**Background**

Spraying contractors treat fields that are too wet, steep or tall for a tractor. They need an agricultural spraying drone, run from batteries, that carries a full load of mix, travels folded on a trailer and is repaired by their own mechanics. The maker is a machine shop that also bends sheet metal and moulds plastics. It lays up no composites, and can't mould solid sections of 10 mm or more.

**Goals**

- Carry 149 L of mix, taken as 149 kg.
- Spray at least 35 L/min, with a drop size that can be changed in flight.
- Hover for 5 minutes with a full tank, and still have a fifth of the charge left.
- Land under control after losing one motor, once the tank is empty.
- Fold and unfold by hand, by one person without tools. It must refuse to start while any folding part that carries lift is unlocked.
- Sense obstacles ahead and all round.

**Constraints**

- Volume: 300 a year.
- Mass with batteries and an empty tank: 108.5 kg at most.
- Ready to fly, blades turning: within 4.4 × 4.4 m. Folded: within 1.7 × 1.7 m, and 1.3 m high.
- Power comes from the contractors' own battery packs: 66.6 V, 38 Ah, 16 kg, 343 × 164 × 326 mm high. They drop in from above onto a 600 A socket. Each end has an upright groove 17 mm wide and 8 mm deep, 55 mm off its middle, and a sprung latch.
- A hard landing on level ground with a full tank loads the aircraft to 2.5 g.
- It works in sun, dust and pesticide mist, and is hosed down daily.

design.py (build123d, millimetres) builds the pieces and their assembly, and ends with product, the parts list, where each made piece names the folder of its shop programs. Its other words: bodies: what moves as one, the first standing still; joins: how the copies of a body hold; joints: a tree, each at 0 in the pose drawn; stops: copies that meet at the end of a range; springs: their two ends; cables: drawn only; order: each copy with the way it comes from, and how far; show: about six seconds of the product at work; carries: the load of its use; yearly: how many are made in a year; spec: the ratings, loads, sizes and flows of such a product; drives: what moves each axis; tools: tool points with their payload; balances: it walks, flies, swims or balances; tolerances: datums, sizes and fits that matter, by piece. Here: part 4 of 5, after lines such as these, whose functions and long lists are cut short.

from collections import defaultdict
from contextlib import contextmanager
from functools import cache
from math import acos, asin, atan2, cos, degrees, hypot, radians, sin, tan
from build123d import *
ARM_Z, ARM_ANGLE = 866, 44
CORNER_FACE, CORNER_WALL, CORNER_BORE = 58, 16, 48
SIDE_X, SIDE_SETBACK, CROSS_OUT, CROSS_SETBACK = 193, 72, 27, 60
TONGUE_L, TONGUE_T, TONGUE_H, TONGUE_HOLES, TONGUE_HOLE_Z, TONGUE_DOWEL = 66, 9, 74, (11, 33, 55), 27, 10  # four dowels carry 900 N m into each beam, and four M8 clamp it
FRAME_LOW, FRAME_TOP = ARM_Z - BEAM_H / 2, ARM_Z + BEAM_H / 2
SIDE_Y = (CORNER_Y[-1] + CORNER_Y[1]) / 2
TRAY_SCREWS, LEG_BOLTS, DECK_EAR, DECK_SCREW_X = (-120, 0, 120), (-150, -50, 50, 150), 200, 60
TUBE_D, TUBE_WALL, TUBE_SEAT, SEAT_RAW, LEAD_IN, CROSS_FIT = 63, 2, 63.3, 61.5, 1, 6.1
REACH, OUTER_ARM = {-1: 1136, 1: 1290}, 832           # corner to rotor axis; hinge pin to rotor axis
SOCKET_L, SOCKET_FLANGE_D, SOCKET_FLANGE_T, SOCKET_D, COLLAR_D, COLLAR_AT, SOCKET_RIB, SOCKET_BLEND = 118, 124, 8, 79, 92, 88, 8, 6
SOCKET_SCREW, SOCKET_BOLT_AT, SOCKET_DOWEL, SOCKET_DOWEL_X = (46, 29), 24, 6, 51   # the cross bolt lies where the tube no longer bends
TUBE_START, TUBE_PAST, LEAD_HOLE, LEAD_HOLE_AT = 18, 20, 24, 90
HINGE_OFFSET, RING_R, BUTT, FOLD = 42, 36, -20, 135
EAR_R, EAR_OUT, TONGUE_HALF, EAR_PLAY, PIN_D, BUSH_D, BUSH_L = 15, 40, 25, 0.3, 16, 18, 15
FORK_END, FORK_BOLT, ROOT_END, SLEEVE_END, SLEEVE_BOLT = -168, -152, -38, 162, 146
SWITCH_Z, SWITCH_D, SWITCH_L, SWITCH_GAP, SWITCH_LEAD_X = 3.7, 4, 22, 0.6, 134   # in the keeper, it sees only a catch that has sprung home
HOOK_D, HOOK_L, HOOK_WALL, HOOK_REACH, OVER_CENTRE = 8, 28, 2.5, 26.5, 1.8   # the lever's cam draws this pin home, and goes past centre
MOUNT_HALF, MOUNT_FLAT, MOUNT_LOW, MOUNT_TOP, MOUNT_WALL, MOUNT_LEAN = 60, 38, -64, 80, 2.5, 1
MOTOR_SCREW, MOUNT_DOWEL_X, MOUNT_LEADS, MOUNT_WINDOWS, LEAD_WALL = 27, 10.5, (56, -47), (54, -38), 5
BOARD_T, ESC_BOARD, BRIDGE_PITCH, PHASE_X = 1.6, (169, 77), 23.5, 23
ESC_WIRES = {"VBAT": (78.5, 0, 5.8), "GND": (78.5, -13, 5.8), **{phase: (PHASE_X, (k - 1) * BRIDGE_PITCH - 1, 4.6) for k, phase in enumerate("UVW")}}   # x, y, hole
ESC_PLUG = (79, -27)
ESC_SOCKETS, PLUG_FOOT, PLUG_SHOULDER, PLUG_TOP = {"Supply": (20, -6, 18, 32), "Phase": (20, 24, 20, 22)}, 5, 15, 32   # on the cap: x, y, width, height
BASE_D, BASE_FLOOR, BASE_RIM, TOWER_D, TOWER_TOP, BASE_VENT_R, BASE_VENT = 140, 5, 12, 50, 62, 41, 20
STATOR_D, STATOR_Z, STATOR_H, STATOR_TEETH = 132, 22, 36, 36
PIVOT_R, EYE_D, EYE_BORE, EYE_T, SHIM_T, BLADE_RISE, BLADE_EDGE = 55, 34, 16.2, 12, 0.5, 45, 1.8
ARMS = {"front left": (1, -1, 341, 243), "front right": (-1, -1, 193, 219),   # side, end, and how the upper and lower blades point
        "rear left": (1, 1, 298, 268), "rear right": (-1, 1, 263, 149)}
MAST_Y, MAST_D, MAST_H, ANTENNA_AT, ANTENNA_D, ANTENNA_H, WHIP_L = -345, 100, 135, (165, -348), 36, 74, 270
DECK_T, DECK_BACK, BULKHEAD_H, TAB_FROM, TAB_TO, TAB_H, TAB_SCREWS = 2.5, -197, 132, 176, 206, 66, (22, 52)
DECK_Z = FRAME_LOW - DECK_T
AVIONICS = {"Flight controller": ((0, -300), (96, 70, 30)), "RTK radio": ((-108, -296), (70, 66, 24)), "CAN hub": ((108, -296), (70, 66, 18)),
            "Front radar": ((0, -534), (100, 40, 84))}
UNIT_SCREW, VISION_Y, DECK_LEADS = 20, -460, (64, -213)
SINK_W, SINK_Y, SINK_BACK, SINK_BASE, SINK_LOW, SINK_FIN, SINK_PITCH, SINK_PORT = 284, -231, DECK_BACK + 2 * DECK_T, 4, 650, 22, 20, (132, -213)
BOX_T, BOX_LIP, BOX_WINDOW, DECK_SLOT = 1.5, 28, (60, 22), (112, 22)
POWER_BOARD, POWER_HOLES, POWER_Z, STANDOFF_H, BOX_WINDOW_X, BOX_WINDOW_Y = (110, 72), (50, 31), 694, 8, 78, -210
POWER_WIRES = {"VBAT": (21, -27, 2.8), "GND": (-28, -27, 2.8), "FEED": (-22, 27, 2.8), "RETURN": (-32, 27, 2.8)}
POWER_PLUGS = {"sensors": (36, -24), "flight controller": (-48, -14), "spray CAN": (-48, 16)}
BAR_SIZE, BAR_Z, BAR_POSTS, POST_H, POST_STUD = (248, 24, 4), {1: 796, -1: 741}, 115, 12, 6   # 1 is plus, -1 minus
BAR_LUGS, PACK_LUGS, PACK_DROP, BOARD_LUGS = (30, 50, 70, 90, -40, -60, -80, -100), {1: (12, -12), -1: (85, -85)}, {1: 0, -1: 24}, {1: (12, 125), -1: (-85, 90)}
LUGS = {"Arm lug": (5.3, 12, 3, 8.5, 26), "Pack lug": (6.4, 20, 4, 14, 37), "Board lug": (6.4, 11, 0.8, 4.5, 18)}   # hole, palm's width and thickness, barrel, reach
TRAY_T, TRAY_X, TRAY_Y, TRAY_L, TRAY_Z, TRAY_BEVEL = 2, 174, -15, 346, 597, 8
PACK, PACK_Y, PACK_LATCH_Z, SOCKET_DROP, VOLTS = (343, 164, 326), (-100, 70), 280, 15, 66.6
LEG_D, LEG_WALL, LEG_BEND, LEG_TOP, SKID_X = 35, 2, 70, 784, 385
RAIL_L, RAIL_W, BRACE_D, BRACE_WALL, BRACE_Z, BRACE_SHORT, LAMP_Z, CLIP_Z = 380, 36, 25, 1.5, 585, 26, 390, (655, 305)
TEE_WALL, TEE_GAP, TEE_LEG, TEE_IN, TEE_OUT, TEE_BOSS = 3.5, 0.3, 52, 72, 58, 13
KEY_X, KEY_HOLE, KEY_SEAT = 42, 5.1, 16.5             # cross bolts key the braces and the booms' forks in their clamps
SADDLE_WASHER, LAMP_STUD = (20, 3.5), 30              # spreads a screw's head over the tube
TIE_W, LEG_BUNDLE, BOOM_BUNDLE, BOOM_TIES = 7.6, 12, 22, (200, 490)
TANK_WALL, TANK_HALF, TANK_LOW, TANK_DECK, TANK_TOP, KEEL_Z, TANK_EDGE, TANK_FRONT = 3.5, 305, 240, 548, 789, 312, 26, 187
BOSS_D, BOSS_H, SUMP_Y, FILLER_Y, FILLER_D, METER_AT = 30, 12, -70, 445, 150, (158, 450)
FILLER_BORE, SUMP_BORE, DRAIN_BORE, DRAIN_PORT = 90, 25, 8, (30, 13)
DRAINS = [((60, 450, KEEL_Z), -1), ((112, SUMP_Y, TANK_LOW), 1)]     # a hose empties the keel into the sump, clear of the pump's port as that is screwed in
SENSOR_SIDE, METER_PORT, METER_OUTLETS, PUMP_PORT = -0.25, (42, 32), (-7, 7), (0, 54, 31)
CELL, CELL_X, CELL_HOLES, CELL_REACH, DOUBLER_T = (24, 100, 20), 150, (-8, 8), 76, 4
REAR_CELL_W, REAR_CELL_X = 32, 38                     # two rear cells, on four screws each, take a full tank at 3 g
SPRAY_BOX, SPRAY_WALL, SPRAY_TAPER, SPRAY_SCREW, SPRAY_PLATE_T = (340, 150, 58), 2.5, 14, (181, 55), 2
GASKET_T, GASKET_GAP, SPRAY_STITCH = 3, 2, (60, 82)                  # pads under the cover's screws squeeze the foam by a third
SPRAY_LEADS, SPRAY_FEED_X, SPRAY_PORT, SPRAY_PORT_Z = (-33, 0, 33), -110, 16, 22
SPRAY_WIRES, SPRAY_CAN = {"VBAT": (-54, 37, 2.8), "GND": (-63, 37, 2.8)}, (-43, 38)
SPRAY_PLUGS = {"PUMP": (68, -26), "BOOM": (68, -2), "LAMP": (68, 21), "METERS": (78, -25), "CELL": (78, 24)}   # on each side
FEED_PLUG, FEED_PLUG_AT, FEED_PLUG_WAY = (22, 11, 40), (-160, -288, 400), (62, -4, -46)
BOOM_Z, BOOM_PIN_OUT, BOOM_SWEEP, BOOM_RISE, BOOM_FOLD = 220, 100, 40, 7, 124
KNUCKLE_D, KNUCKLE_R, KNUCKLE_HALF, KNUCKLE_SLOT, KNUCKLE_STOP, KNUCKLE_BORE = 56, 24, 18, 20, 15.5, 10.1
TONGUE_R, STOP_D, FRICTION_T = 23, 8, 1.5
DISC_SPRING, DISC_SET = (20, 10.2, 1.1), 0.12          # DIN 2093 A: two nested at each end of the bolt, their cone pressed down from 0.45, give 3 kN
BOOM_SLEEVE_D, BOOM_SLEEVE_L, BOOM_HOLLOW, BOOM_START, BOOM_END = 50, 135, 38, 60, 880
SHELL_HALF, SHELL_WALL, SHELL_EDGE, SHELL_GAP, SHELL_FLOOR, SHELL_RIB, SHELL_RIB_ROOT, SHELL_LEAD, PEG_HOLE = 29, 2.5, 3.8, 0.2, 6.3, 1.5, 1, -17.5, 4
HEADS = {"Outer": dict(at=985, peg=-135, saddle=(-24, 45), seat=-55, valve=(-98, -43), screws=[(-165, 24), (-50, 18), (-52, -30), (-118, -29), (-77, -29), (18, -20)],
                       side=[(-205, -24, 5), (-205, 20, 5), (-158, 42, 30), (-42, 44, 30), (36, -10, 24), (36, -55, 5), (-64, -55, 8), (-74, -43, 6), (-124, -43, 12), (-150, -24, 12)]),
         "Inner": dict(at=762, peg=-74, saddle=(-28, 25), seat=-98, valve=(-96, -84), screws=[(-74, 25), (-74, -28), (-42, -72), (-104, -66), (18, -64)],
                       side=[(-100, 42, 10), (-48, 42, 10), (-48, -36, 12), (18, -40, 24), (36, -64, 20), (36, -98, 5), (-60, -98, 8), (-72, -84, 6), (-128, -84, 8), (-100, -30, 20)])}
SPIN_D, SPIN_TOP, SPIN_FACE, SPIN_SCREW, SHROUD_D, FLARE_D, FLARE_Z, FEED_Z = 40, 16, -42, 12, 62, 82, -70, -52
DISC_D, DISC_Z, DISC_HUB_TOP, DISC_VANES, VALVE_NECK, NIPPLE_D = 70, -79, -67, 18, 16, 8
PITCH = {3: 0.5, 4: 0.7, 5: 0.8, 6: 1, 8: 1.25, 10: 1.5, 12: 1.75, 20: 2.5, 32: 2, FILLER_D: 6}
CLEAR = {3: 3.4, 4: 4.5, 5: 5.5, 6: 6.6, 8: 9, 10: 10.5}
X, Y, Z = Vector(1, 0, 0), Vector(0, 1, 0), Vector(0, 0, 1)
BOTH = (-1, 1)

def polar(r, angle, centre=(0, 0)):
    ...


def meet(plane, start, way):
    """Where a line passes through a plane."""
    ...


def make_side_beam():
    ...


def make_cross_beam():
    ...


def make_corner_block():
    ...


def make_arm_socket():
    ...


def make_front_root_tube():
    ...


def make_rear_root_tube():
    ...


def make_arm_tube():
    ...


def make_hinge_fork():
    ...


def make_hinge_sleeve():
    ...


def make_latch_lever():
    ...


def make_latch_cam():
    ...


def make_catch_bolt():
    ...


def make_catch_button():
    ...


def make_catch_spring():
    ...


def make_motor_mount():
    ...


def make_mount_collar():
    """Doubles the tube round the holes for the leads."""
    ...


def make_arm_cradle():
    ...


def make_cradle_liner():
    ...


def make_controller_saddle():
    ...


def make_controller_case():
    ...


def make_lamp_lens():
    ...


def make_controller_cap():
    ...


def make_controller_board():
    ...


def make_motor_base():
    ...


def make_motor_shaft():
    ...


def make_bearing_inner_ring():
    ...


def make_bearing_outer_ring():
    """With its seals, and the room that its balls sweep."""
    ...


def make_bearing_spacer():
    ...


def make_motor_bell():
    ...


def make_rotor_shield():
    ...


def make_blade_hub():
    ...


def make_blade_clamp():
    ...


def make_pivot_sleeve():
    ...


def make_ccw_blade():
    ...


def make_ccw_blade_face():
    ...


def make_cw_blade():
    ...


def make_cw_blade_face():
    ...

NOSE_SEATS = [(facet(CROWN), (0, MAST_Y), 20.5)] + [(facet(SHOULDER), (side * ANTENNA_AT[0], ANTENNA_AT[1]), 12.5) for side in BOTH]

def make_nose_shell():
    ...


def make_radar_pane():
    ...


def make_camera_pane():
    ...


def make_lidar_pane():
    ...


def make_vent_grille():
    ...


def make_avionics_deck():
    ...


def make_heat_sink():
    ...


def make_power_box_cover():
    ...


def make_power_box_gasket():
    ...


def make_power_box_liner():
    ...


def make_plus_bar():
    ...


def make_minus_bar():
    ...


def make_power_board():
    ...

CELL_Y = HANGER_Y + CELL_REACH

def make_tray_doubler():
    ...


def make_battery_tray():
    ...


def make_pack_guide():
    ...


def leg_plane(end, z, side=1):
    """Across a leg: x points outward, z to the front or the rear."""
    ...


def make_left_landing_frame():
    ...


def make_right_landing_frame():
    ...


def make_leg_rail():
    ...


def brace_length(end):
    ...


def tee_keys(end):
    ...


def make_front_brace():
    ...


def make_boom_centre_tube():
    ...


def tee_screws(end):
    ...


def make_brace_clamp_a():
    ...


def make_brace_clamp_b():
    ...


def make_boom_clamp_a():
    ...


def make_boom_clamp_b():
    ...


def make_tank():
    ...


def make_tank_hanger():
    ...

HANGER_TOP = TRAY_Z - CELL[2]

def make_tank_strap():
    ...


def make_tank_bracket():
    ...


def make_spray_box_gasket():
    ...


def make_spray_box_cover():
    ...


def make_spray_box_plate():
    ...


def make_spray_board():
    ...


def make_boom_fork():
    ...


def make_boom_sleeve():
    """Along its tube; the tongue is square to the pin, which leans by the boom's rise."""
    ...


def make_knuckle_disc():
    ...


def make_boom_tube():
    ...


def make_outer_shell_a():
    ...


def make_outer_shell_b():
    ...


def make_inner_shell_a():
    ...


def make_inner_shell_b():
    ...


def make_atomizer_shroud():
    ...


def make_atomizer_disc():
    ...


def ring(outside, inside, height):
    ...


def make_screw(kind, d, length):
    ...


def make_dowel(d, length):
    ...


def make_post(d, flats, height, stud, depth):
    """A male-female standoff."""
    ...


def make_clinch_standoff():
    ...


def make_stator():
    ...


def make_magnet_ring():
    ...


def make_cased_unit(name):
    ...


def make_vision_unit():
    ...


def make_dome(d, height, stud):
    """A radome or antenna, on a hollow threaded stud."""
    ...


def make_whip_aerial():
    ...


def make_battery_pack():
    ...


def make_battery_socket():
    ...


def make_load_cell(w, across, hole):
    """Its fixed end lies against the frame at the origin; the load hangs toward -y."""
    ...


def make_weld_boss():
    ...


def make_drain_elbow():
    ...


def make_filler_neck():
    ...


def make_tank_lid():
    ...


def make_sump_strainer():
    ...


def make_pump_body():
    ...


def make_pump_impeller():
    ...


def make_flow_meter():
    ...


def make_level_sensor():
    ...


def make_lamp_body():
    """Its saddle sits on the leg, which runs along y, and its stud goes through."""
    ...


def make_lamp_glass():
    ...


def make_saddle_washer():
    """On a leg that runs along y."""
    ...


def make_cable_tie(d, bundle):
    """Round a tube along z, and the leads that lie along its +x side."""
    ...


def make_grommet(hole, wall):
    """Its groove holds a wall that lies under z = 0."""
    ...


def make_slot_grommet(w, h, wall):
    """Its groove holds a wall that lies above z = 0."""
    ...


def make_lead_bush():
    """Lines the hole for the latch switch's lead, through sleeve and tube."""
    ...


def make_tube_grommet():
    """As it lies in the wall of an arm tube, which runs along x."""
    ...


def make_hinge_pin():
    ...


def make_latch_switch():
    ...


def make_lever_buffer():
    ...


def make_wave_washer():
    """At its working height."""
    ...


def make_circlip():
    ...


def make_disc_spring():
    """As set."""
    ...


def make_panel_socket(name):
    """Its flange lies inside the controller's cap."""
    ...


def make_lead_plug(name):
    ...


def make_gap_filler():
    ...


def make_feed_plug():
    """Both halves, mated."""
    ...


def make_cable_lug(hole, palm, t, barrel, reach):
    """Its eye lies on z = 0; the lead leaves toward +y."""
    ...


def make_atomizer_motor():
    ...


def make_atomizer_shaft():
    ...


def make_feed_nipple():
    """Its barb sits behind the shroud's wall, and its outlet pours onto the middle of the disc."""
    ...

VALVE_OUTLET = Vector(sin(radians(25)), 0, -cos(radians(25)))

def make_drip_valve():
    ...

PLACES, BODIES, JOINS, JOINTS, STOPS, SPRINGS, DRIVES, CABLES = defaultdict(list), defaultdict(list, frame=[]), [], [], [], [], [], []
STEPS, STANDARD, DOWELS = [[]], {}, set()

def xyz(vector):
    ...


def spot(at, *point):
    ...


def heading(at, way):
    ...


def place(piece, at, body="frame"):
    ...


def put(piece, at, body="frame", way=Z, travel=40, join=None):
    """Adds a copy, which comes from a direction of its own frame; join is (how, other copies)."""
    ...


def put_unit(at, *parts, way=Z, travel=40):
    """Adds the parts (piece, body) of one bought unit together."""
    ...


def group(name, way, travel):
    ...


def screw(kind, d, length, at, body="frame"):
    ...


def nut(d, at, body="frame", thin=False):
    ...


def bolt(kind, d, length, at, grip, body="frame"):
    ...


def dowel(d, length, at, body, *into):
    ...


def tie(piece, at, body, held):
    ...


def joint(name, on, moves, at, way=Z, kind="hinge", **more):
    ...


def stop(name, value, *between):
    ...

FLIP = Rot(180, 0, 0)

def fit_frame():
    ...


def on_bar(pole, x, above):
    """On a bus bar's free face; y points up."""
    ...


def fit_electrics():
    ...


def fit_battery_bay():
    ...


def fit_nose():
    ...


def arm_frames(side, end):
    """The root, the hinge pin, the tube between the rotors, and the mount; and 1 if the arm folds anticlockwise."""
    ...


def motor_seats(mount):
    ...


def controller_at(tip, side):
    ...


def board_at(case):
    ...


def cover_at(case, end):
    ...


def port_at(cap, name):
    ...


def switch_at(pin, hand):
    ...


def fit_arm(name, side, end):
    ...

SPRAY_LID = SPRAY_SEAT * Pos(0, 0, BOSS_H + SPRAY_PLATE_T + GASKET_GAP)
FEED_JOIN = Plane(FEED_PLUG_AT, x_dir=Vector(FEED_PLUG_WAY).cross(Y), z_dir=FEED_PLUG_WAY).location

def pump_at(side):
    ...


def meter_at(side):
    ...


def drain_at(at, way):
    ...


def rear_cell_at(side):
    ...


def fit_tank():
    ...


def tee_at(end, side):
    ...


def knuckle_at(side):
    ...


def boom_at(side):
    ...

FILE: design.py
def fit_landing_gear():
    def on_saddle(at):
        put("Saddle washer", at * FLIP)
        return at * FLIP * Pos(0, 0, LEG_D / 2 + SADDLE_WASHER[1])

    legs, forks = {}, {}
    for side, piece in ((1, "Left landing frame"), (-1, "Right landing frame")):
        put("Leg rail", Pos(side * SIDE_X, SIDE_Y, LEG_TOP) * Rot(0, 0, 90), way=-side * Y)
        legs[side] = place(piece, Pos())
        STEPS[-1].append({"put": [legs[side]], "path": [[side * 4, 0, -16], [side * 300, 0, 0]]})
        for y in LEG_BOLTS:
            screw("Cap screw", 6, 65, on_saddle(Pos(side * SIDE_X, SIDE_Y + y, LEG_TOP)))
        lamp = leg_plane(-1, LAMP_Z, side).location
        put("Floodlight glass", lamp, join=("glue", put("Floodlight", lamp, travel=60)))
        nut(6, on_saddle(lamp))
        for z in CLIP_Z:
            tie("Leg tie", leg_plane(1, z, side).location * Rot(90, 0, 180), "frame", legs[side])
    for end, piece, clamp in ((-1, "Front brace", "Brace clamp"), (1, "Boom centre tube", "Boom clamp")):
        bar = put(piece, tee_at(end, 1) * Pos(-tee_at(end, 1).position.X - brace_length(end) / 2, 0, 0), way=heading(tee_at(end, 1).inverse(), end * Y))
        for side in BOTH:
            held, at = [legs[side], bar], tee_at(end, side)
            if end > 0:
                forks[side] = put("Boom fork", knuckle_at(side) * Rot(0, 90 - 90 * side, 0), way=X)
                held.append(forks[side])
            for half, way in (("B", -Z), ("A", Z)):
                put(f"{clamp} {half}", at, way=way, join=("clamp", *held))
            for hole in tee_screws(end):
                screw("Tapping screw", 4.8, 16, at * Pos(hole) * Pos(0, 0, TEE_GAP + TEE_WALL))
            for x in tee_keys(end):
                bolt("Button screw", 5, 40, at * Pos(x, 0, KEY_SEAT), 2 * KEY_SEAT)
    return forks


def fit_boom(name, side, fork):
    pin, along = knuckle_at(side), boom_at(side)
    level = along * Rot(0, BOOM_RISE, 0)
    with group(name, heading(level, X), 70):
        sleeve = put("Boom sleeve", along, name)
        spar = put("Boom tube", along * Pos(BOOM_START, 0, 0), name, X, BOOM_SLEEVE_L, ("glue", sleeve))
        for head, size in HEADS.items():
            fit_head(f"{name} {head.lower()}", name, spar, along * Pos(size["at"], 0, 0), head)
    for x in BOOM_TIES:
        tie("Boom tie", along * Pos(x, 0, 0) * Rot(0, 90, 0), name, spar)
    discs = [put("Knuckle disc", at * Pos(0, 0, KNUCKLE_SLOT / 2 - FRICTION_T), name, way, 60) for at, way in ((level, -side * Y), (level * FLIP, side * Y))]
    stack = 2 * DISC_SPRING[2] + DISC_SET
    for nested in (0, DISC_SPRING[2]):
        for cheek in (pin, pin * FLIP):
            put("Disc spring", cheek * Pos(0, 0, KNUCKLE_HALF + nested), travel=10)
    bolt("Cap screw", 10, 55, pin * Pos(0, 0, KNUCKLE_HALF + stack), 2 * (KNUCKLE_HALF + stack))
    peg = dowel(STOP_D, 35, level * Pos(-KNUCKLE_STOP, 0, -17.5), name, sleeve)
    joint(f"{name} fold", "frame", name, pin, -side * Z, range=[0, BOOM_FOLD], holds_by=[discs[0], fork])
    for value in (0, BOOM_FOLD):
        stop(f"{name} fold", value, peg, fork)


def fit_head(name, boom, spar, at, head):
    size, wheel = HEADS[head], f"{name} disc"
    flat, seat = at * Rot(90, 0, 0), at * Pos(0, 0, size["seat"])
    with group(f"{name} spinner", heading(at, -Z), 40):
        motor, shaft = put_unit(seat, ("Atomizer motor", boom), ("Atomizer shaft", wheel))
        shroud = put("Atomizer shroud", seat, boom, -Z, 80)
        for side in BOTH:
            screw("Cap screw", 3, 8, seat * Pos(0, side * SPIN_SCREW, SPIN_FACE - 2.5) * FLIP, boom)
        put("Feed nipple", seat * Plane((-SHROUD_D / 2 - 0.5, 0, FEED_Z), x_dir=-Z, z_dir=-X).location, boom, join=("press", shroud))
        put("Atomizer disc", seat, wheel, -Z)
        screw("Button screw", 4, 10, seat * Pos(0, 0, DISC_Z) * FLIP, wheel)
    valve = put("Drip valve", at * Pos(size["valve"][0], 0, size["valve"][1]), boom, -Z)
    for half, way in (("B", -Z), ("A", Z)):
        put(f"{head} shell {half}", flat, boom, way, join=("clamp", spar, motor, valve))
    for x, y in size["screws"]:
        screw("Tapping screw", 2.9, 13, flat * Pos(x, y, SHELL_GAP + SHELL_FLOOR), boom)
    # It reaches its top speed at low flow; at 10 L/min its 120 W give about 6800 rpm.
    joint(f"{name} atomizer", boom, wheel, seat, -Z)
    DRIVES.append({"joint": f"{name} atomizer", "by": [motor, shaft], "rated": 0.15, "peak": 0.3, "speed": 90000, "brake": False})


CORNERS = fit_frame()
TRAY = fit_battery_bay()
fit_electrics()
STOWED = {name: fit_arm(name, side, end) for name, (side, end, *_) in ARMS.items()}
fit_nose()
TANK = fit_tank()
FORKS = fit_landing_gear()
fit_boom("left boom", 1, FORKS[1])
fit_boom("right boom", -1, FORKS[-1])
for pack_y in PACK_Y:
    put("Battery pack", Pos(0, pack_y, TRAY_Z + TRAY_T), travel=340, join=("snap", TRAY))


# 66.6 V, 570 A in hover at 273 kg (1450 rpm, 28 N m a rotor), 1000 A at the controllers' cap of 1750 rpm: two packs (each with its own fuse and switch, and CAN to the hub) > 600 A sockets >
#   50 mm2 leads > bus bars > a 16 mm2 pair and a keyed plug to each of eight controllers. As on other multirotors these branches have no fuse of their own.
#   Each controller (three half bridges, 70 A in hover, 160 A peak) > a keyed plug > three 10 mm2 phase leads > its stator. It makes its own 12 V for gate drivers,
#   lamp and the arm's latch switch, which it reports over CAN; an open catch blocks arming. The rotors have no brakes or encoders.
# 12 V, 3.3 A behind a fuse of its own: power board > CAN hub > radio, radars and vision unit. The hub gives each controller and pack a CAN port of its own.
# 12 V, 1 A from a second converter and fuse, backed by the first through a diode: power board > flight controller alone.
# 66.6 V, 15 A through a 20 A fuse and the yellow plug, with CAN: power board > spray board. That gives each pump and each boom a fused feed, each pump and atomizer
#   (they have their own drivers) a PWM speed line, switches floodlights and valves, and makes 12 V for valves, flow meters and level sensor, and 3.3 V for four load cells.
# There is no wired stop button: the remote stops the motors, and pulling the packs isolates the aircraft.

POLE = {1: "#a81818 rubber", -1: "black rubber"}
HOSE, HERE = "#d8d5cb plastic", Location()


def via(at, *rows, body="frame"):
    """Points of a cable in a frame; a fourth item is the way it runs there."""
    return [(body, spot(at, *row[:3]), heading(at, row[3]) if row[3:] else None) for row in rows]


def cable(d, *runs, finish=POLE[-1]):
    points = sum(runs, [])
    through = []
    for k, (body, at, way) in enumerate(points):
        way = way or sum(((b[1] - a[1]).normalized() for a, b in zip(points[max(k - 1, 0):k + 1], points[max(k, 1):k + 2])), Vector())
        through.append([body, [round(v, 1) for v in at], xyz(way.normalized())])
    CABLES.append({"d": d, "finish": finish, "through": through})


def backward(run):
    return [(body, at, way and -way) for body, at, way in reversed(run)]


BAR_FACE, BOARD_FACE, UNDER_TRAY = SINK_Y + POST_H + BAR_SIZE[2], SINK_Y + STANDOFF_H + BOARD_T, TRAY_Z + TRAY_T - SOCKET_DROP
SPRAY_FACE = STANDOFF_H + BOARD_T - SPRAY_PLATE_T - GASKET_GAP


def socket_of(unit, x=0):
    (x0, y0), (_, d, _) = AVIONICS[unit]
    return via(HERE, (x0 + x, y0 + d / 2 + 4, FRAME_LOW + 9, Y))


def lay_pack_leads():
    for pole, spots in PACK_LUGS.items():
        for x, y, side in zip(spots, PACK_Y, (1, -1)):
            start, lug = side * (9 if pole > 0 else 21), BAR_FACE + LUGS["Pack lug"][3] / 2
            past = [(-42 if pole > 0 else x, PACK_Y[0] + 50, UNDER_TRAY, -Y), (-42 if pole > 0 else x, PACK_Y[0], UNDER_TRAY, -Y)] if side < 0 else []
            cable(12, via(HERE, (start, y - 10, UNDER_TRAY, -Y), *past, (x, lug + 38, UNDER_TRAY, -Y), (x, lug, UNDER_TRAY + 38, Z), (x, lug, SINK_LOW, Z),
                          *[(x, lug + 3, BAR_Z[-1] - 20, Z)] * (pole > 0), (x, lug, BAR_Z[pole] - PACK_DROP[pole] - LUGS["Pack lug"][4], Z)), finish=POLE[pole])
    for y, x in zip(PACK_Y, (62, 68)):
        cable(3, via(HERE, (28, y, UNDER_TRAY, X), (x, y - 30, UNDER_TRAY, -Y), (x, -180, UNDER_TRAY, -Y), (x, BAR_FACE + 11, UNDER_TRAY + 38, Z), (x, BAR_FACE + 11, SINK_LOW, Z),
                     (x, BAR_FACE + 13, BAR_Z[-1], Z), (x + 44, BAR_FACE + 12, BAR_Z[1], Z), (x + 44, BAR_FACE + 4, FRAME_LOW, Z), (x + 44, -228, FRAME_LOW + 20, -Y)), backward(socket_of("CAN hub", x - 64)))


def into_arm(side, end, lane, y, z):
    """From over the deck to an arm's hinge; a rear arm is reached through the side beam."""
    root, _, _, _, _ = arm_frames(side, end)
    level, beam = FRAME_TOP - 16 - 9 * lane, side * (SIDE_X - 5)
    way = via(HERE, (side * 100, -268, level + 6), (side * 150, -298, level + 4, side * X), (beam, -258, level, Y), (beam, 110, level, Y), (beam - side, 160, ARM_Z + z + (level - ARM_Z - z) / 3, Y)) if end > 0 else []
    return way + via(root, *[(-60, y, z, X)] * (end < 0), (-CORNER_WALL + 6 * (end > 0), y, z, X), (SOCKET_L, y, z, X))


def along_arm(name, tip, y, z):
    """Across the hinge, then three loose turns that give up 140 mm as the arm folds."""
    arm, phase = f"{name} arm", degrees(atan2(z, y))
    pin = tip * Pos(-OUTER_ARM, 0, 0)
    slack = [(215 + 35 * k, *polar(22, phase + 90 * k), (1, *polar(1, phase + 90 * k + 90))) for k in range(13)]
    return via(pin, (BUTT - 6, y, z, X)) + via(pin, (BUTT + 6, y, z, X), (SLEEVE_BOLT + 5, y, z, X), *slack, (OUTER_ARM - LEAD_HOLE_AT - 22, y, z, X), body=arm)


def lay_arm_leads(name, side, end):
    _, pin, tip, mount, hand = arm_frames(side, end)
    arm, slots = f"{name} arm", {pole: sorted(pole * x for x in BAR_LUGS if pole * x * side > 0)[::side][2 * (end > 0):] for pole in BOTH}
    for k, across in enumerate(BOTH):
        turned, cap = tip * Rot(90 - 90 * across, 0, 0), cover_at(controller_at(tip, across), 1)
        copper, supply, phases = board_at(controller_at(tip, across)) * Pos(0, 0, BOARD_T), port_at(cap, "Supply"), port_at(cap, "Phase")

        def to_plug(z, out, across_plug, up_plug):
            """Out of the tube, and into the side of the angled supply plug."""
            return via(turned, (out - LEAD_HOLE_AT, TUBE_D / 2 - 1, z / 1.2, Y), body=arm) + via(supply, (-ESC_SOCKETS["Supply"][2] / 2, across_plug, up_plug, X), body=arm)

        for pole, net in zip((1, -1), ESC_WIRES):
            x, z = slots[pole][k], 5 * pole
            lug = via(HERE, (x, BAR_FACE + 4, BAR_Z[pole] + LUGS["Arm lug"][4], Z), *[(x, BAR_FACE + 6, BAR_Z[1], Z), (x, BAR_FACE + 4, FRAME_LOW + 4, Z)] * (pole < 0))
            cable(8, lug, into_arm(side, end, 2 * k + (pole < 0), 9 * across, z * across), along_arm(name, turned, 9, z), to_plug(z, -4, 3 + 6 * pole, PLUG_TOP - 6), finish=POLE[pole])
            cable(8, via(supply, (0, 6.5 * pole, 1, -Z), body=arm), via(copper, (*ESC_WIRES[net][:2], 0, (-1, 0, -2)), body=arm), finish=POLE[pole])
        hub = socket_of("CAN hub", 12 * side + 6 * end + 3 * k) + via(HERE, (AVIONICS["CAN hub"][0][0] + 12 * side, -244, FRAME_LOW + 26, Z), *[(0, -244, FRAME_TOP - 26, -X)] * (side < 0))
        cable(4, hub, into_arm(side, end, 4 + k / 2, 16 * across, 0), along_arm(name, turned, 16, 0), to_plug(0, 4, 3, PLUG_TOP - 3))
        cable(4, via(supply, (-4, -12, 1, -Z), body=arm), via(copper, (ESC_PLUG[0] + 1, ESC_PLUG[1] + 3, 15), (*ESC_PLUG, 2, -Z), body=arm))
        if across == -hand:
            inside = via(turned, *[(x - OUTER_ARM, TUBE_D / 2 - 4, 0, X) for x in (SWITCH_LEAD_X + 10, OUTER_ARM - LEAD_HOLE_AT - 22)], body=arm)
            cable(2.5, via(switch_at(pin, hand), (0, 0, -SWITCH_L, -Z), body=arm), via(turned, *[(SWITCH_LEAD_X - OUTER_ARM, r, 0, -Y) for r in (RING_R + 2, TUBE_D / 2 - TUBE_WALL)], body=arm), inside, to_plug(0, -8, 3, PLUG_SHOULDER + 4))
        seat, hole = motor_seats(mount)["upper" if across > 0 else "lower"], MOUNT_LEADS[across < 0]
        over_capacitors = ([(70, 17, 19), (48, -6, 21), (30, -21, 15)], [(70, 24, 25), (48, 10, 25), (30, 1, 15)], [(70, 29, 19), (48, 27, 20), (30, 23, 14)])
        for phase, pole, over, (y, z) in zip("UVW", ((0, -5), (-5, 2), (4, 5)), over_capacitors, ((0, 4), (-3.5, -2), (3.5, -2))):
            cable(6, via(copper, (*ESC_WIRES[phase][:2], 0, Z), *over[::-1], body=arm), via(phases, (*pole, 1, Z), body=arm))
            cable(6, via(phases, (*pole, PLUG_TOP, Z), body=arm), via(mount, (2 - MOUNT_HALF, across * y, hole + across * z, (1, -0.5 * across, 0.4 * across)), body=arm),
                  via(seat, (-BASE_VENT_R - z, y, 0, Z), (-BASE_VENT_R - 8, 2 * y, STATOR_Z - 4), body=arm))
    if end < 0:
        foot = spot(pin, FORK_BOLT, -hand * HINGE_OFFSET, -RING_R - 8)
        cable(3, socket_of("RTK radio", 8 * side - 14), via(HERE, (-130, -246, FRAME_LOW + 8), *[(-60, -246, FRAME_LOW + 3, X), (150, -250, FRAME_LOW + 3, X)] * (side > 0), (side * 166, -280, FRAME_LOW + 3, -Y),
                                                            (side * 174, -320, FRAME_LOW - 8), (side * 235, -378, FRAME_LOW - 36), (*(foot - heading(pin, X) * 12), heading(pin, X))))


def lay_avionics_leads():
    over = FRAME_TOP + 8

    def up(unit, x):
        (x0, y0), (_, d, _) = AVIONICS[unit]
        return socket_of(unit, x) + via(HERE, (x0 + x, y0 + d / 2 + 18, FRAME_LOW + 26, Z))

    for plug, unit, lane, port in (("sensors", "CAN hub", 20, -14), ("flight controller", "Flight controller", -20, -20)):
        x, y = POWER_PLUGS[plug]
        cable(5, via(HERE, (x, BOARD_FACE + 7, POWER_Z - y, Y), (1.2 * lane, BAR_FACE + 13, BAR_Z[-1] - 6, Z), (1.1 * lane, BAR_FACE + 13, BAR_Z[1] - 4, Z), (lane, BAR_FACE + 7, FRAME_LOW, Z),
                     (lane, -228, FRAME_LOW + 20, -Y)), backward(socket_of(unit, port)))
    for pole, (x, y, _) in zip((1, -1), POWER_WIRES.values()):
        lug = on_bar(pole, BOARD_LUGS[pole][0], LUGS["Pack lug"][2] + 2.3) * Pos(0, -PACK_DROP[pole], 0) * Rot(0, 0, BOARD_LUGS[pole][1])
        cable(4, via(lug, (0, LUGS["Board lug"][4], 0, Y)), via(HERE, *[(31, BAR_FACE + 12, BAR_Z[-1] + 12, -Z)] * (pole > 0), (x, BOARD_FACE, POWER_Z - y, -Y)), finish=POLE[pole])
    cable(4, up("Flight controller", 32), backward(up("CAN hub", -22)))
    cable(4, up("RTK radio", 22), via(HERE, (0, -262, FRAME_LOW + 48, X)), backward(up("CAN hub", -17)))
    cable(4, up("CAN hub", -8), via(HERE, (40, -300, over, -Y)), backward(up("Front radar", 0)))
    cable(4, up("CAN hub", -2), via(HERE, (30, -290, over + 5, -Y), (-40, -385, over, -Y), (-70, -425, DECK_Z, -Z), (-30, VISION_Y + 20, DECK_Z - 30, X)))
    for (seat, at, d), start in zip(NOSE_SEATS, (up("CAN hub", 2), up("RTK radio", 0), up("RTK radio", 8))):
        foot = meet(seat, (*at, 0), Z)
        cable(4 if at[0] == 0 else 3, start, via(HERE, (at[0] / 2 - 50 * (at[0] < 0), -275, over + 12), (*(foot - seat.z_dir * 20), seat.z_dir), (*foot, seat.z_dir)))


def from_spray_box(side, plug, port, y=0):
    """From a plug on the spray board out through a side port, upper (1) to lower (-1)."""
    (x0, y0), y = SPRAY_PLUGS[plug], y + SPRAY_LEADS[port + 1]
    return via(SPRAY_LID, (side * x0, y0, SPRAY_FACE + 2, Z), (side * (x0 + 24), (y0 + y) / 2, SPRAY_PORT_Z + 12, side * X), (side * (SPRAY_BOX[0] / 2 - 6), y, SPRAY_PORT_Z, side * X))


def lay_spray_leads():
    down, reach = [(-90, -250, 605), (-235, -272, 560), (-238, -284, 470)], FEED_PLUG[2] / 2
    (x, y, _), (can_x, can_y) = POWER_WIRES["FEED"], POWER_PLUGS["spray CAN"]
    cable(8, via(HERE, (x - 5, BOARD_FACE, POWER_Z - y, Y), (-22.5, BAR_FACE + 1, SINK_LOW, -Z), *down), via(FEED_JOIN, (0, 0, -reach, Z)))
    cable(8, via(FEED_JOIN, (0, 0, reach, Z)), via(SPRAY_LID, (SPRAY_FEED_X + 1.5, SPRAY_BOX[1] / 2 - 6, SPRAY_PORT_Z, -Y), (-88, 45, SPRAY_PORT_Z + 2), (*SPRAY_WIRES["GND"][:2], SPRAY_FACE, (1, 0, -2))))
    cable(3, via(HERE, (can_x, BOARD_FACE + 2, POWER_Z - can_y, Y), (-59, BOX_WINDOW_Y, SINK_LOW, -Z), *[(x - 4, y - 4, z) for x, y, z in down]), via(FEED_JOIN, (7, 0, -reach, Z)))
    cable(3, via(FEED_JOIN, (7, 0, reach, Z)), via(SPRAY_LID, (SPRAY_FEED_X - 4, SPRAY_BOX[1] / 2 - 6, SPRAY_PORT_Z, -Y), (-88, 38, SPRAY_PORT_Z + 10), (*SPRAY_CAN, SPRAY_FACE + 2, -Z)))
    for side in BOTH:
        lamp, keel, pump = leg_plane(-1, LAMP_Z, side).location, (side * 190, SUMP_Y + 50, TANK_LOW - 14), pump_at(side)
        loop = [(-264, -350, 223), (-288, -440, 216), (-268, -490, 280)] if side < 0 else [(284, -330, 299), (336, -420, 381), (322, -440, 470)]
        cable(4, from_spray_box(side, "LAMP", 0, 3), via(HERE, *loop), via(lamp, (32 * side, -46, 8), (26 * side, -44, 28, Z)))
        front = [(-226, -340, 266), (-256, -430, 290), (-250, -440, 420), (-205, -330, 560)] if side < 0 else [(236, -292, 380), (215, -290, 520)]
        cable(3, from_spray_box(side, "CELL", 1), via(HERE, *front, (side * 180, -225, HANGER_TOP + 10, Y), (side * (CELL_X + CELL[0] / 2), CELL_Y - 16, HANGER_TOP + 10, -side * X)))
        cable(5, from_spray_box(side, "PUMP", -1, -2.5), via(HERE, (side * 205, -170, 238), (side * 180, -150, 205)), via(pump, (0, -60, 92, Y), (0, -35, 92, Y)))
        bundle = [(side * 222, -165, 240), keel, (side * 200, 330, 300)]
        cable(4, from_spray_box(side, "METERS", -1, 3), via(HERE, *bundle), via(meter_at(side), (side * 18, 20, 20, -Y)))
        ties = [leg_plane(1, z, side).location * Rot(90, 0, 180) for z in CLIP_Z[::-1]]
        cable(3, from_spray_box(side, "CELL", 0, 5), via(HERE, *[(x + side * 15, y, z) for x, y, z in bundle]), *[via(at, (LEG_D / 2 + 3, 0, 0, Z if heading(at, Z).Z > 0 else -Z)) for at in ties],
              via(HERE, (side * 192, 226, 700), (side * 174, 222, 765), (side * 120, 232, 805)), via(rear_cell_at(side), (side * REAR_CELL_W / 2, -16, -10, -side * X)))
        name, along = f"{'left' if side > 0 else 'right'} boom", boom_at(side)
        inner, outer = (along * Pos(HEADS[head]["at"], 0, 0) for head in ("Inner", "Outer"))
        tops = [HEADS[head]["seat"] + SPIN_TOP - 1 for head in ("Inner", "Outer")]
        cable(6, from_spray_box(side, "BOOM", 0, -2.5), via(HERE, *[(x + side * 8, y, z) for x, y, z in bundle], (side * 275, 390, 195), (side * 360, 400, 165), (side * 440, 460, 170)),
              via(along, *[(x, 0, -15.5, X) for x in BOOM_TIES], body=name), via(inner, (-102, 0, SHELL_LEAD, X), (-72, 0, SHELL_LEAD, X), (-52, 0, -50), (-10, 0, tops[0], -Z), body=name))
        cable(5, via(inner, (0, 0, tops[0], Z), (-52, 7, -46), (-58, 3, -24), (-46, 0, SHELL_LEAD, X), body=name), via(outer, (-205, 0, SHELL_LEAD, X), (-60, 0, SHELL_LEAD + 2, X), (-6, 0, tops[1], -Z), body=name))
        cable(16, via(pump, (*PUMP_PORT, Y)), via(HERE, (side * 100, 200, 190)), via(meter_at(side), (0, *METER_PORT, -Y)), finish=HOSE)
        for x, head, at, top in zip(METER_OUTLETS, ("Inner", "Outer"), (inner, outer), tops):
            valve, seat = Pos(HEADS[head]["valve"][0], 0, HEADS[head]["valve"][1]), HEADS[head]["seat"]
            past = via(along, (HEADS["Inner"]["at"] - 110, 38, -40, X), (HEADS["Inner"]["at"] + 30, 38, -46, X), body=name) if head == "Outer" else []
            cable(10, via(meter_at(side), (x, -METER_PORT[0], METER_PORT[1], -Y)), via(HERE, (side * 165 + x, 545, 190), (side * 265, 550 + x, 68), (side * 400, 545 + x, 100)),
                  via(along, *[(tied, 0.75 * x, -23, X) for tied in BOOM_TIES], body=name), past, via(at * valve, (-34, 0, -13, X), body=name), finish=HOSE)
            cable(10, via(at * valve, (*(VALVE_OUTLET * 26 - Z * 13), VALVE_OUTLET), body=name), via(at, (-SHROUD_D / 2 - 20.5, 0, seat + FEED_Z, X), body=name), finish=HOSE)
            cable(3, via(at * valve, (0, 0, 6, Z), body=name), via(at, (-40, -10, top + 22), (-8, -10, top, -Z), body=name))
    keel, sump = (via(drain_at(*drain), (DRAIN_PORT[0], 0, DRAIN_PORT[1], X)) for drain in DRAINS)
    cable(10, keel, backward(sump), finish=HOSE)
    cable(4, via(meter_at(-1), (27, 0, 20, X)), via(meter_at(SENSOR_SIDE), (-22, 0, 22, X)))


lay_pack_leads()
for arm_name, (arm_side, arm_end, *_) in ARMS.items():
    lay_arm_leads(arm_name, arm_side, arm_end)
lay_avionics_leads()
lay_spray_leads()


def copies(name, piece=None):
    if piece is None:
        maker, *sizes = STANDARD[name][1]
        piece = maker(*sizes)
    return [at * piece for at in PLACES[name]]


if __name__ == "__main__":
    assembly = Compound(children=[
        *copies("Cross beam", make_cross_beam()),  # Cross beam
        *copies("Corner block", make_corner_block()),  # Corner block
        *copies("Side beam", make_side_beam()),  # Side beam
        *copies("Dowel 10x12", make_dowel(TONGUE_DOWEL, 12)),  # Dowel 10x12
        *copies("Avionics deck", make_avionics_deck()),  # Avionics deck
        *copies("Deck grommet", make_slot_grommet(*DECK_SLOT, DECK_T)),  # Deck grommet
        *copies("Flight controller", make_cased_unit("Flight controller")),  # Flight controller
        *copies("RTK radio", make_cased_unit("RTK radio")),  # RTK radio
        *copies("CAN hub", make_cased_unit("CAN hub")),  # CAN hub
        *copies("Front radar", make_cased_unit("Front radar")),  # Front radar
        *copies("Vision unit", make_vision_unit()),  # Vision unit
        *copies("Heat sink", make_heat_sink()),  # Heat sink
        *copies("Board standoff", make_post(3, 5.5, STANDOFF_H, 4, 6)),  # Board standoff
        *copies("Power board", make_power_board()),  # Power board
        *copies("Bar insulator", make_post(5, 17, POST_H, POST_STUD, 7)),  # Bar insulator
        *copies("Minus bar", make_minus_bar()),  # Minus bar
        *copies("Arm lug", make_cable_lug(*LUGS["Arm lug"])),  # Arm lug
        *copies("Pack lug", make_cable_lug(*LUGS["Pack lug"])),  # Pack lug
        *copies("Board lug", make_cable_lug(*LUGS["Board lug"])),  # Board lug
        *copies("Plus bar", make_plus_bar()),  # Plus bar
        *copies("Power box cover", make_power_box_cover()),  # Power box cover
        *copies("Power box gasket", make_power_box_gasket()),  # Power box gasket
        *copies("Power box liner", make_power_box_liner()),  # Power box liner
        *copies("Cover grommet", make_slot_grommet(*BOX_WINDOW, BOX_T)),  # Cover grommet
        *copies("Battery tray", make_battery_tray()),  # Battery tray
        *copies("Pack guide", make_pack_guide()),  # Pack guide
        *copies("Battery socket", make_battery_socket()),  # Battery socket
        *copies("Dowel 6x16", make_dowel(SOCKET_DOWEL, 16)),  # Dowel 6x16
        *copies("Arm socket", make_arm_socket()),  # Arm socket
        *copies("Front root tube", make_front_root_tube()),  # Front root tube
        *copies("Hinge fork", make_hinge_fork()),  # Hinge fork
        *copies("Latch switch", make_latch_switch()),  # Latch switch
        *copies("Whip aerial", make_whip_aerial()),  # Whip aerial
        *copies("Hinge sleeve", make_hinge_sleeve()),  # Hinge sleeve
        *copies("Dowel 8x28", make_dowel(HOOK_D, HOOK_L)),  # Dowel 8x28
        *copies("Hinge bush", ring(BUSH_D, PIN_D, BUSH_L)),  # Hinge bush
        *copies("Arm tube", make_arm_tube()),  # Arm tube
        *copies("Lead bush", make_lead_bush()),  # Lead bush
        *copies("Controller saddle", make_controller_saddle()),  # Controller saddle
        *copies("Mount collar", make_mount_collar()),  # Mount collar
        *copies("Motor mount", make_motor_mount()),  # Motor mount
        *copies("Tube grommet", make_tube_grommet()),  # Tube grommet
        *copies("Mount grommet", make_grommet(LEAD_HOLE, LEAD_WALL)),  # Mount grommet
        *copies("Dowel 5x55", make_dowel(5, 55)),  # Dowel 5x55
        *copies("Arm cradle", make_arm_cradle()),  # Arm cradle
        *copies("Cradle liner", make_cradle_liner()),  # Cradle liner
        *copies("Hinge pin", make_hinge_pin()),  # Hinge pin
        *copies("Latch lever", make_latch_lever()),  # Latch lever
        *copies("Latch cam", make_latch_cam()),  # Latch cam
        *copies("Latch bolt", make_screw("Cap screw", 6, 80)),  # Latch bolt
        *copies("Lever buffer", make_lever_buffer()),  # Lever buffer
        *copies("Dowel 8x65", make_dowel(8, 65)),  # Dowel 8x65
        *copies("Catch bolt", make_catch_bolt()),  # Catch bolt
        *copies("Catch spring", make_catch_spring()),  # Catch spring
        *copies("Catch button", make_catch_button()),  # Catch button
        *copies("Controller case", make_controller_case()),  # Controller case
        *copies("Controller board", make_controller_board()),  # Controller board
        *copies("Gap filler", make_gap_filler()),  # Gap filler
        *copies("Red lens", make_lamp_lens()),  # Red lens
        *copies("Controller cap", make_controller_cap()),  # Controller cap
        *copies("Supply socket", make_panel_socket("Supply")),  # Supply socket
        *copies("Phase socket", make_panel_socket("Phase")),  # Phase socket
        *copies("Supply plug", make_lead_plug("Supply")),  # Supply plug
        *copies("Phase plug", make_lead_plug("Phase")),  # Phase plug
        *copies("Motor base", make_motor_base()),  # Motor base
        *copies("Motor grommet", make_grommet(BASE_VENT, BASE_FLOOR)),  # Motor grommet
        *copies("Bearing outer ring", make_bearing_outer_ring()),  # Bearing outer ring
        *copies("Bearing inner ring", make_bearing_inner_ring()),  # Bearing inner ring
        *copies("Motor shaft", make_motor_shaft()),  # Motor shaft
        *copies("Bore circlip", make_circlip()),  # Bore circlip
        *copies("Bearing spacer", make_bearing_spacer()),  # Bearing spacer
        *copies("Wave washer", make_wave_washer()),  # Wave washer
        *copies("Stator", make_stator()),  # Stator
        *copies("Motor bell", make_motor_bell()),  # Motor bell
        *copies("Magnet ring", make_magnet_ring()),  # Magnet ring
        *copies("Rotor shield", make_rotor_shield()),  # Rotor shield
        *copies("Blade hub", make_blade_hub()),  # Blade hub
        *copies("Friction washer", ring(30, EYE_BORE, SHIM_T)),  # Friction washer
        *copies("CW blade", make_cw_blade()),  # CW blade
        *copies("CW blade face", make_cw_blade_face()),  # CW blade face
        *copies("Pivot sleeve", make_pivot_sleeve()),  # Pivot sleeve
        *copies("Blade clamp", make_blade_clamp()),  # Blade clamp
        *copies("CCW blade", make_ccw_blade()),  # CCW blade
        *copies("CCW blade face", make_ccw_blade_face()),  # CCW blade face
        *copies("Rear root tube", make_rear_root_tube()),  # Rear root tube
        *copies("Green lens", make_lamp_lens()),  # Green lens
        *copies("Nose shell", make_nose_shell()),  # Nose shell
        *copies("Radar pane", make_radar_pane()),  # Radar pane
        *copies("Camera pane", make_camera_pane()),  # Camera pane
        *copies("LiDAR pane", make_lidar_pane()),  # LiDAR pane
        *copies("Vent grille", make_vent_grille()),  # Vent grille
        *copies("Scanning radar", make_dome(MAST_D, MAST_H, 20)),  # Scanning radar
        *copies("RTK antenna", make_dome(ANTENNA_D, ANTENNA_H, 12)),  # RTK antenna
        *copies("Load cell", make_load_cell(CELL[0], [0], 6)),  # Load cell
        *copies("Tray doubler", make_tray_doubler()),  # Tray doubler
        *copies("Tank hanger", make_tank_hanger()),  # Tank hanger

        *copies("Tank strap", make_tank_strap()),  # Tank strap
        *copies("Rear load cell", make_load_cell(REAR_CELL_W, CELL_HOLES, CLEAR[6])),  # Rear load cell
        *copies("Tank", make_tank()),  # Tank
        *copies("Weld boss", make_weld_boss()),  # Weld boss
        *copies("Drain elbow", make_drain_elbow()),  # Drain elbow
        *copies("Filler neck", make_filler_neck()),  # Filler neck
        *copies("Sump strainer", make_sump_strainer()),  # Sump strainer
        *copies("Tank lid", make_tank_lid()),  # Tank lid
        *copies("Pump body", make_pump_body()),  # Pump body
        *copies("Pump impeller", make_pump_impeller()),  # Pump impeller
        *copies("Flow meter", make_flow_meter()),  # Flow meter
        *copies("Level sensor", make_level_sensor()),  # Level sensor
        *copies("Spray box plate", make_spray_box_plate()),  # Spray box plate
        *copies("Clinch standoff", make_clinch_standoff()),  # Clinch standoff
        *copies("Spray board", make_spray_board()),  # Spray board
        *copies("Spray box gasket", make_spray_box_gasket()),  # Spray box gasket
        *copies("Spray box cover", make_spray_box_cover()),  # Spray box cover
        *copies("Box grommet", make_grommet(SPRAY_PORT, SPRAY_WALL)),  # Box grommet
        *copies("Tank bracket", make_tank_bracket()),  # Tank bracket
        *copies("Feed plug", make_feed_plug()),  # Feed plug
        *copies("Leg rail", make_leg_rail()),  # Leg rail
        *copies("Left landing frame", make_left_landing_frame()),  # Left landing frame
        *copies("Saddle washer", make_saddle_washer()),  # Saddle washer
        *copies("Floodlight", make_lamp_body()),  # Floodlight
        *copies("Floodlight glass", make_lamp_glass()),  # Floodlight glass
        *copies("Leg tie", make_cable_tie(LEG_D, LEG_BUNDLE)),  # Leg tie
        *copies("Right landing frame", make_right_landing_frame()),  # Right landing frame
        *copies("Front brace", make_front_brace()),  # Front brace
        *copies("Brace clamp B", make_brace_clamp_b()),  # Brace clamp B
        *copies("Brace clamp A", make_brace_clamp_a()),  # Brace clamp A
        *copies("Boom centre tube", make_boom_centre_tube()),  # Boom centre tube
        *copies("Boom fork", make_boom_fork()),  # Boom fork
        *copies("Boom clamp B", make_boom_clamp_b()),  # Boom clamp B
        *copies("Boom clamp A", make_boom_clamp_a()),  # Boom clamp A
        *copies("Boom sleeve", make_boom_sleeve()),  # Boom sleeve
        *copies("Boom tube", make_boom_tube()),  # Boom tube
        *copies("Atomizer motor", make_atomizer_motor()),  # Atomizer motor
        *copies("Atomizer shaft", make_atomizer_shaft()),  # Atomizer shaft
        *copies("Atomizer shroud", make_atomizer_shroud()),  # Atomizer shroud
        *copies("Feed nipple", make_feed_nipple()),  # Feed nipple
        *copies("Atomizer disc", make_atomizer_disc()),  # Atomizer disc
        *copies("Drip valve", make_drip_valve()),  # Drip valve
        *copies("Outer shell B", make_outer_shell_b()),  # Outer shell B
        *copies("Outer shell A", make_outer_shell_a()),  # Outer shell A
        *copies("Inner shell B", make_inner_shell_b()),  # Inner shell B
        *copies("Inner shell A", make_inner_shell_a()),  # Inner shell A
        *copies("Boom tie", make_cable_tie(BRACE_D, BOOM_BUNDLE)),  # Boom tie
        *copies("Knuckle disc", make_knuckle_disc()),  # Knuckle disc
        *copies("Disc spring", make_disc_spring()),  # Disc spring
        *copies("Dowel 8x35", make_dowel(8, 35)),  # Dowel 8x35
        *copies("Battery pack", make_battery_pack()),  # Battery pack
        *copies("Button screw M10x30"),  # Button screw M10x30
        *copies("Button screw M4x10"),  # Button screw M4x10
        *copies("Button screw M4x8"),  # Button screw M4x8
        *copies("Button screw M5x10"),  # Button screw M5x10
        *copies("Button screw M5x12"),  # Button screw M5x12
        *copies("Button screw M5x14"),  # Button screw M5x14
        *copies("Button screw M5x40"),  # Button screw M5x40
        *copies("Button screw M6x10"),  # Button screw M6x10
        *copies("Button screw M6x12"),  # Button screw M6x12
        *copies("Button screw M6x14"),  # Button screw M6x14
        *copies("Button screw M6x16"),  # Button screw M6x16
        *copies("Button screw M6x40"),  # Button screw M6x40
        *copies("Button screw M8x12"),  # Button screw M8x12
        *copies("Cap screw M10x55"),  # Cap screw M10x55
        *copies("Cap screw M3x20"),  # Cap screw M3x20
        *copies("Cap screw M3x6"),  # Cap screw M3x6
        *copies("Cap screw M3x8"),  # Cap screw M3x8
        *copies("Cap screw M4x10"),  # Cap screw M4x10
        *copies("Cap screw M5x10"),  # Cap screw M5x10
        *copies("Cap screw M6x16"),  # Cap screw M6x16
        *copies("Cap screw M6x25"),  # Cap screw M6x25
        *copies("Cap screw M6x35"),  # Cap screw M6x35
        *copies("Cap screw M6x65"),  # Cap screw M6x65
        *copies("Cap screw M6x80"),  # Cap screw M6x80
        *copies("Cap screw M6x90"),  # Cap screw M6x90
        *copies("Cap screw M8x20"),  # Cap screw M8x20
        *copies("Cap screw M8x25"),  # Cap screw M8x25
        *copies("Lock nut M10"),  # Lock nut M10
        *copies("Lock nut M12"),  # Lock nut M12
        *copies("Lock nut M5"),  # Lock nut M5
        *copies("Lock nut M6"),  # Lock nut M6
        *copies("Tapping screw 2.9x13"),  # Tapping screw 2.9x13
        *copies("Tapping screw 2.9x9.5"),  # Tapping screw 2.9x9.5
        *copies("Tapping screw 4.2x9.5"),  # Tapping screw 4.2x9.5
        *copies("Tapping screw 4.8x16"),  # Tapping screw 4.8x16
        *copies("Thin nut M12"),  # Thin nut M12
        *copies("Thin nut M20"),  # Thin nut M20
        *copies("Washer M10"),  # Washer M10
    ])


def made(name, material, finish, folder=None, **more):
    return {name: {"folder": folder or name.lower().replace(" ", "_"), "material": material, "finish": finish, **more}}


def bought(name, what, material, finish, grams, *threads, **more):
    listed = [{"male": male, "d": d, "pitch": PITCH[d], "from": list(start), "to": list(end)} for male, d, start, end in threads]
    return {name: {"bought": what, "material": material, "finish": finish, "grams": grams, **({"threads": listed} if listed else {}), **more}}


def pair(x, y, z0, z1, d):
    """Two tapped holes, one each side of a unit's middle."""
    return [(False, d, (s * x, s * y, z0), (s * x, s * y, z1)) for s in BOTH]


ALU, STRONG, PROFILE, SHEET, DIE_CAST = "aluminium 6061-T6", "aluminium 7075-T6", "aluminium 6063-T6", "aluminium 5052-H32", "aluminium A380"
NYLON, STAINLESS = "PA6-GF30", "stainless steel 303"
BLACK, GRAPHITE, PLASTIC = "#19191b anodised aluminium", "#4a4a48 anodised aluminium", "#161618 plastic"
PUMP, SPINNER, LAMP = "impeller pump with brushless motor and driver, PWM speed input, 66 V 200 W, 21 L/min, IP67", "sealed brushless atomizer motor 66 V 120 W with driver and PWM speed input", "LED floodlight 66 V 40 W with driver, tube saddle and M6 stud"
PIECES = {}
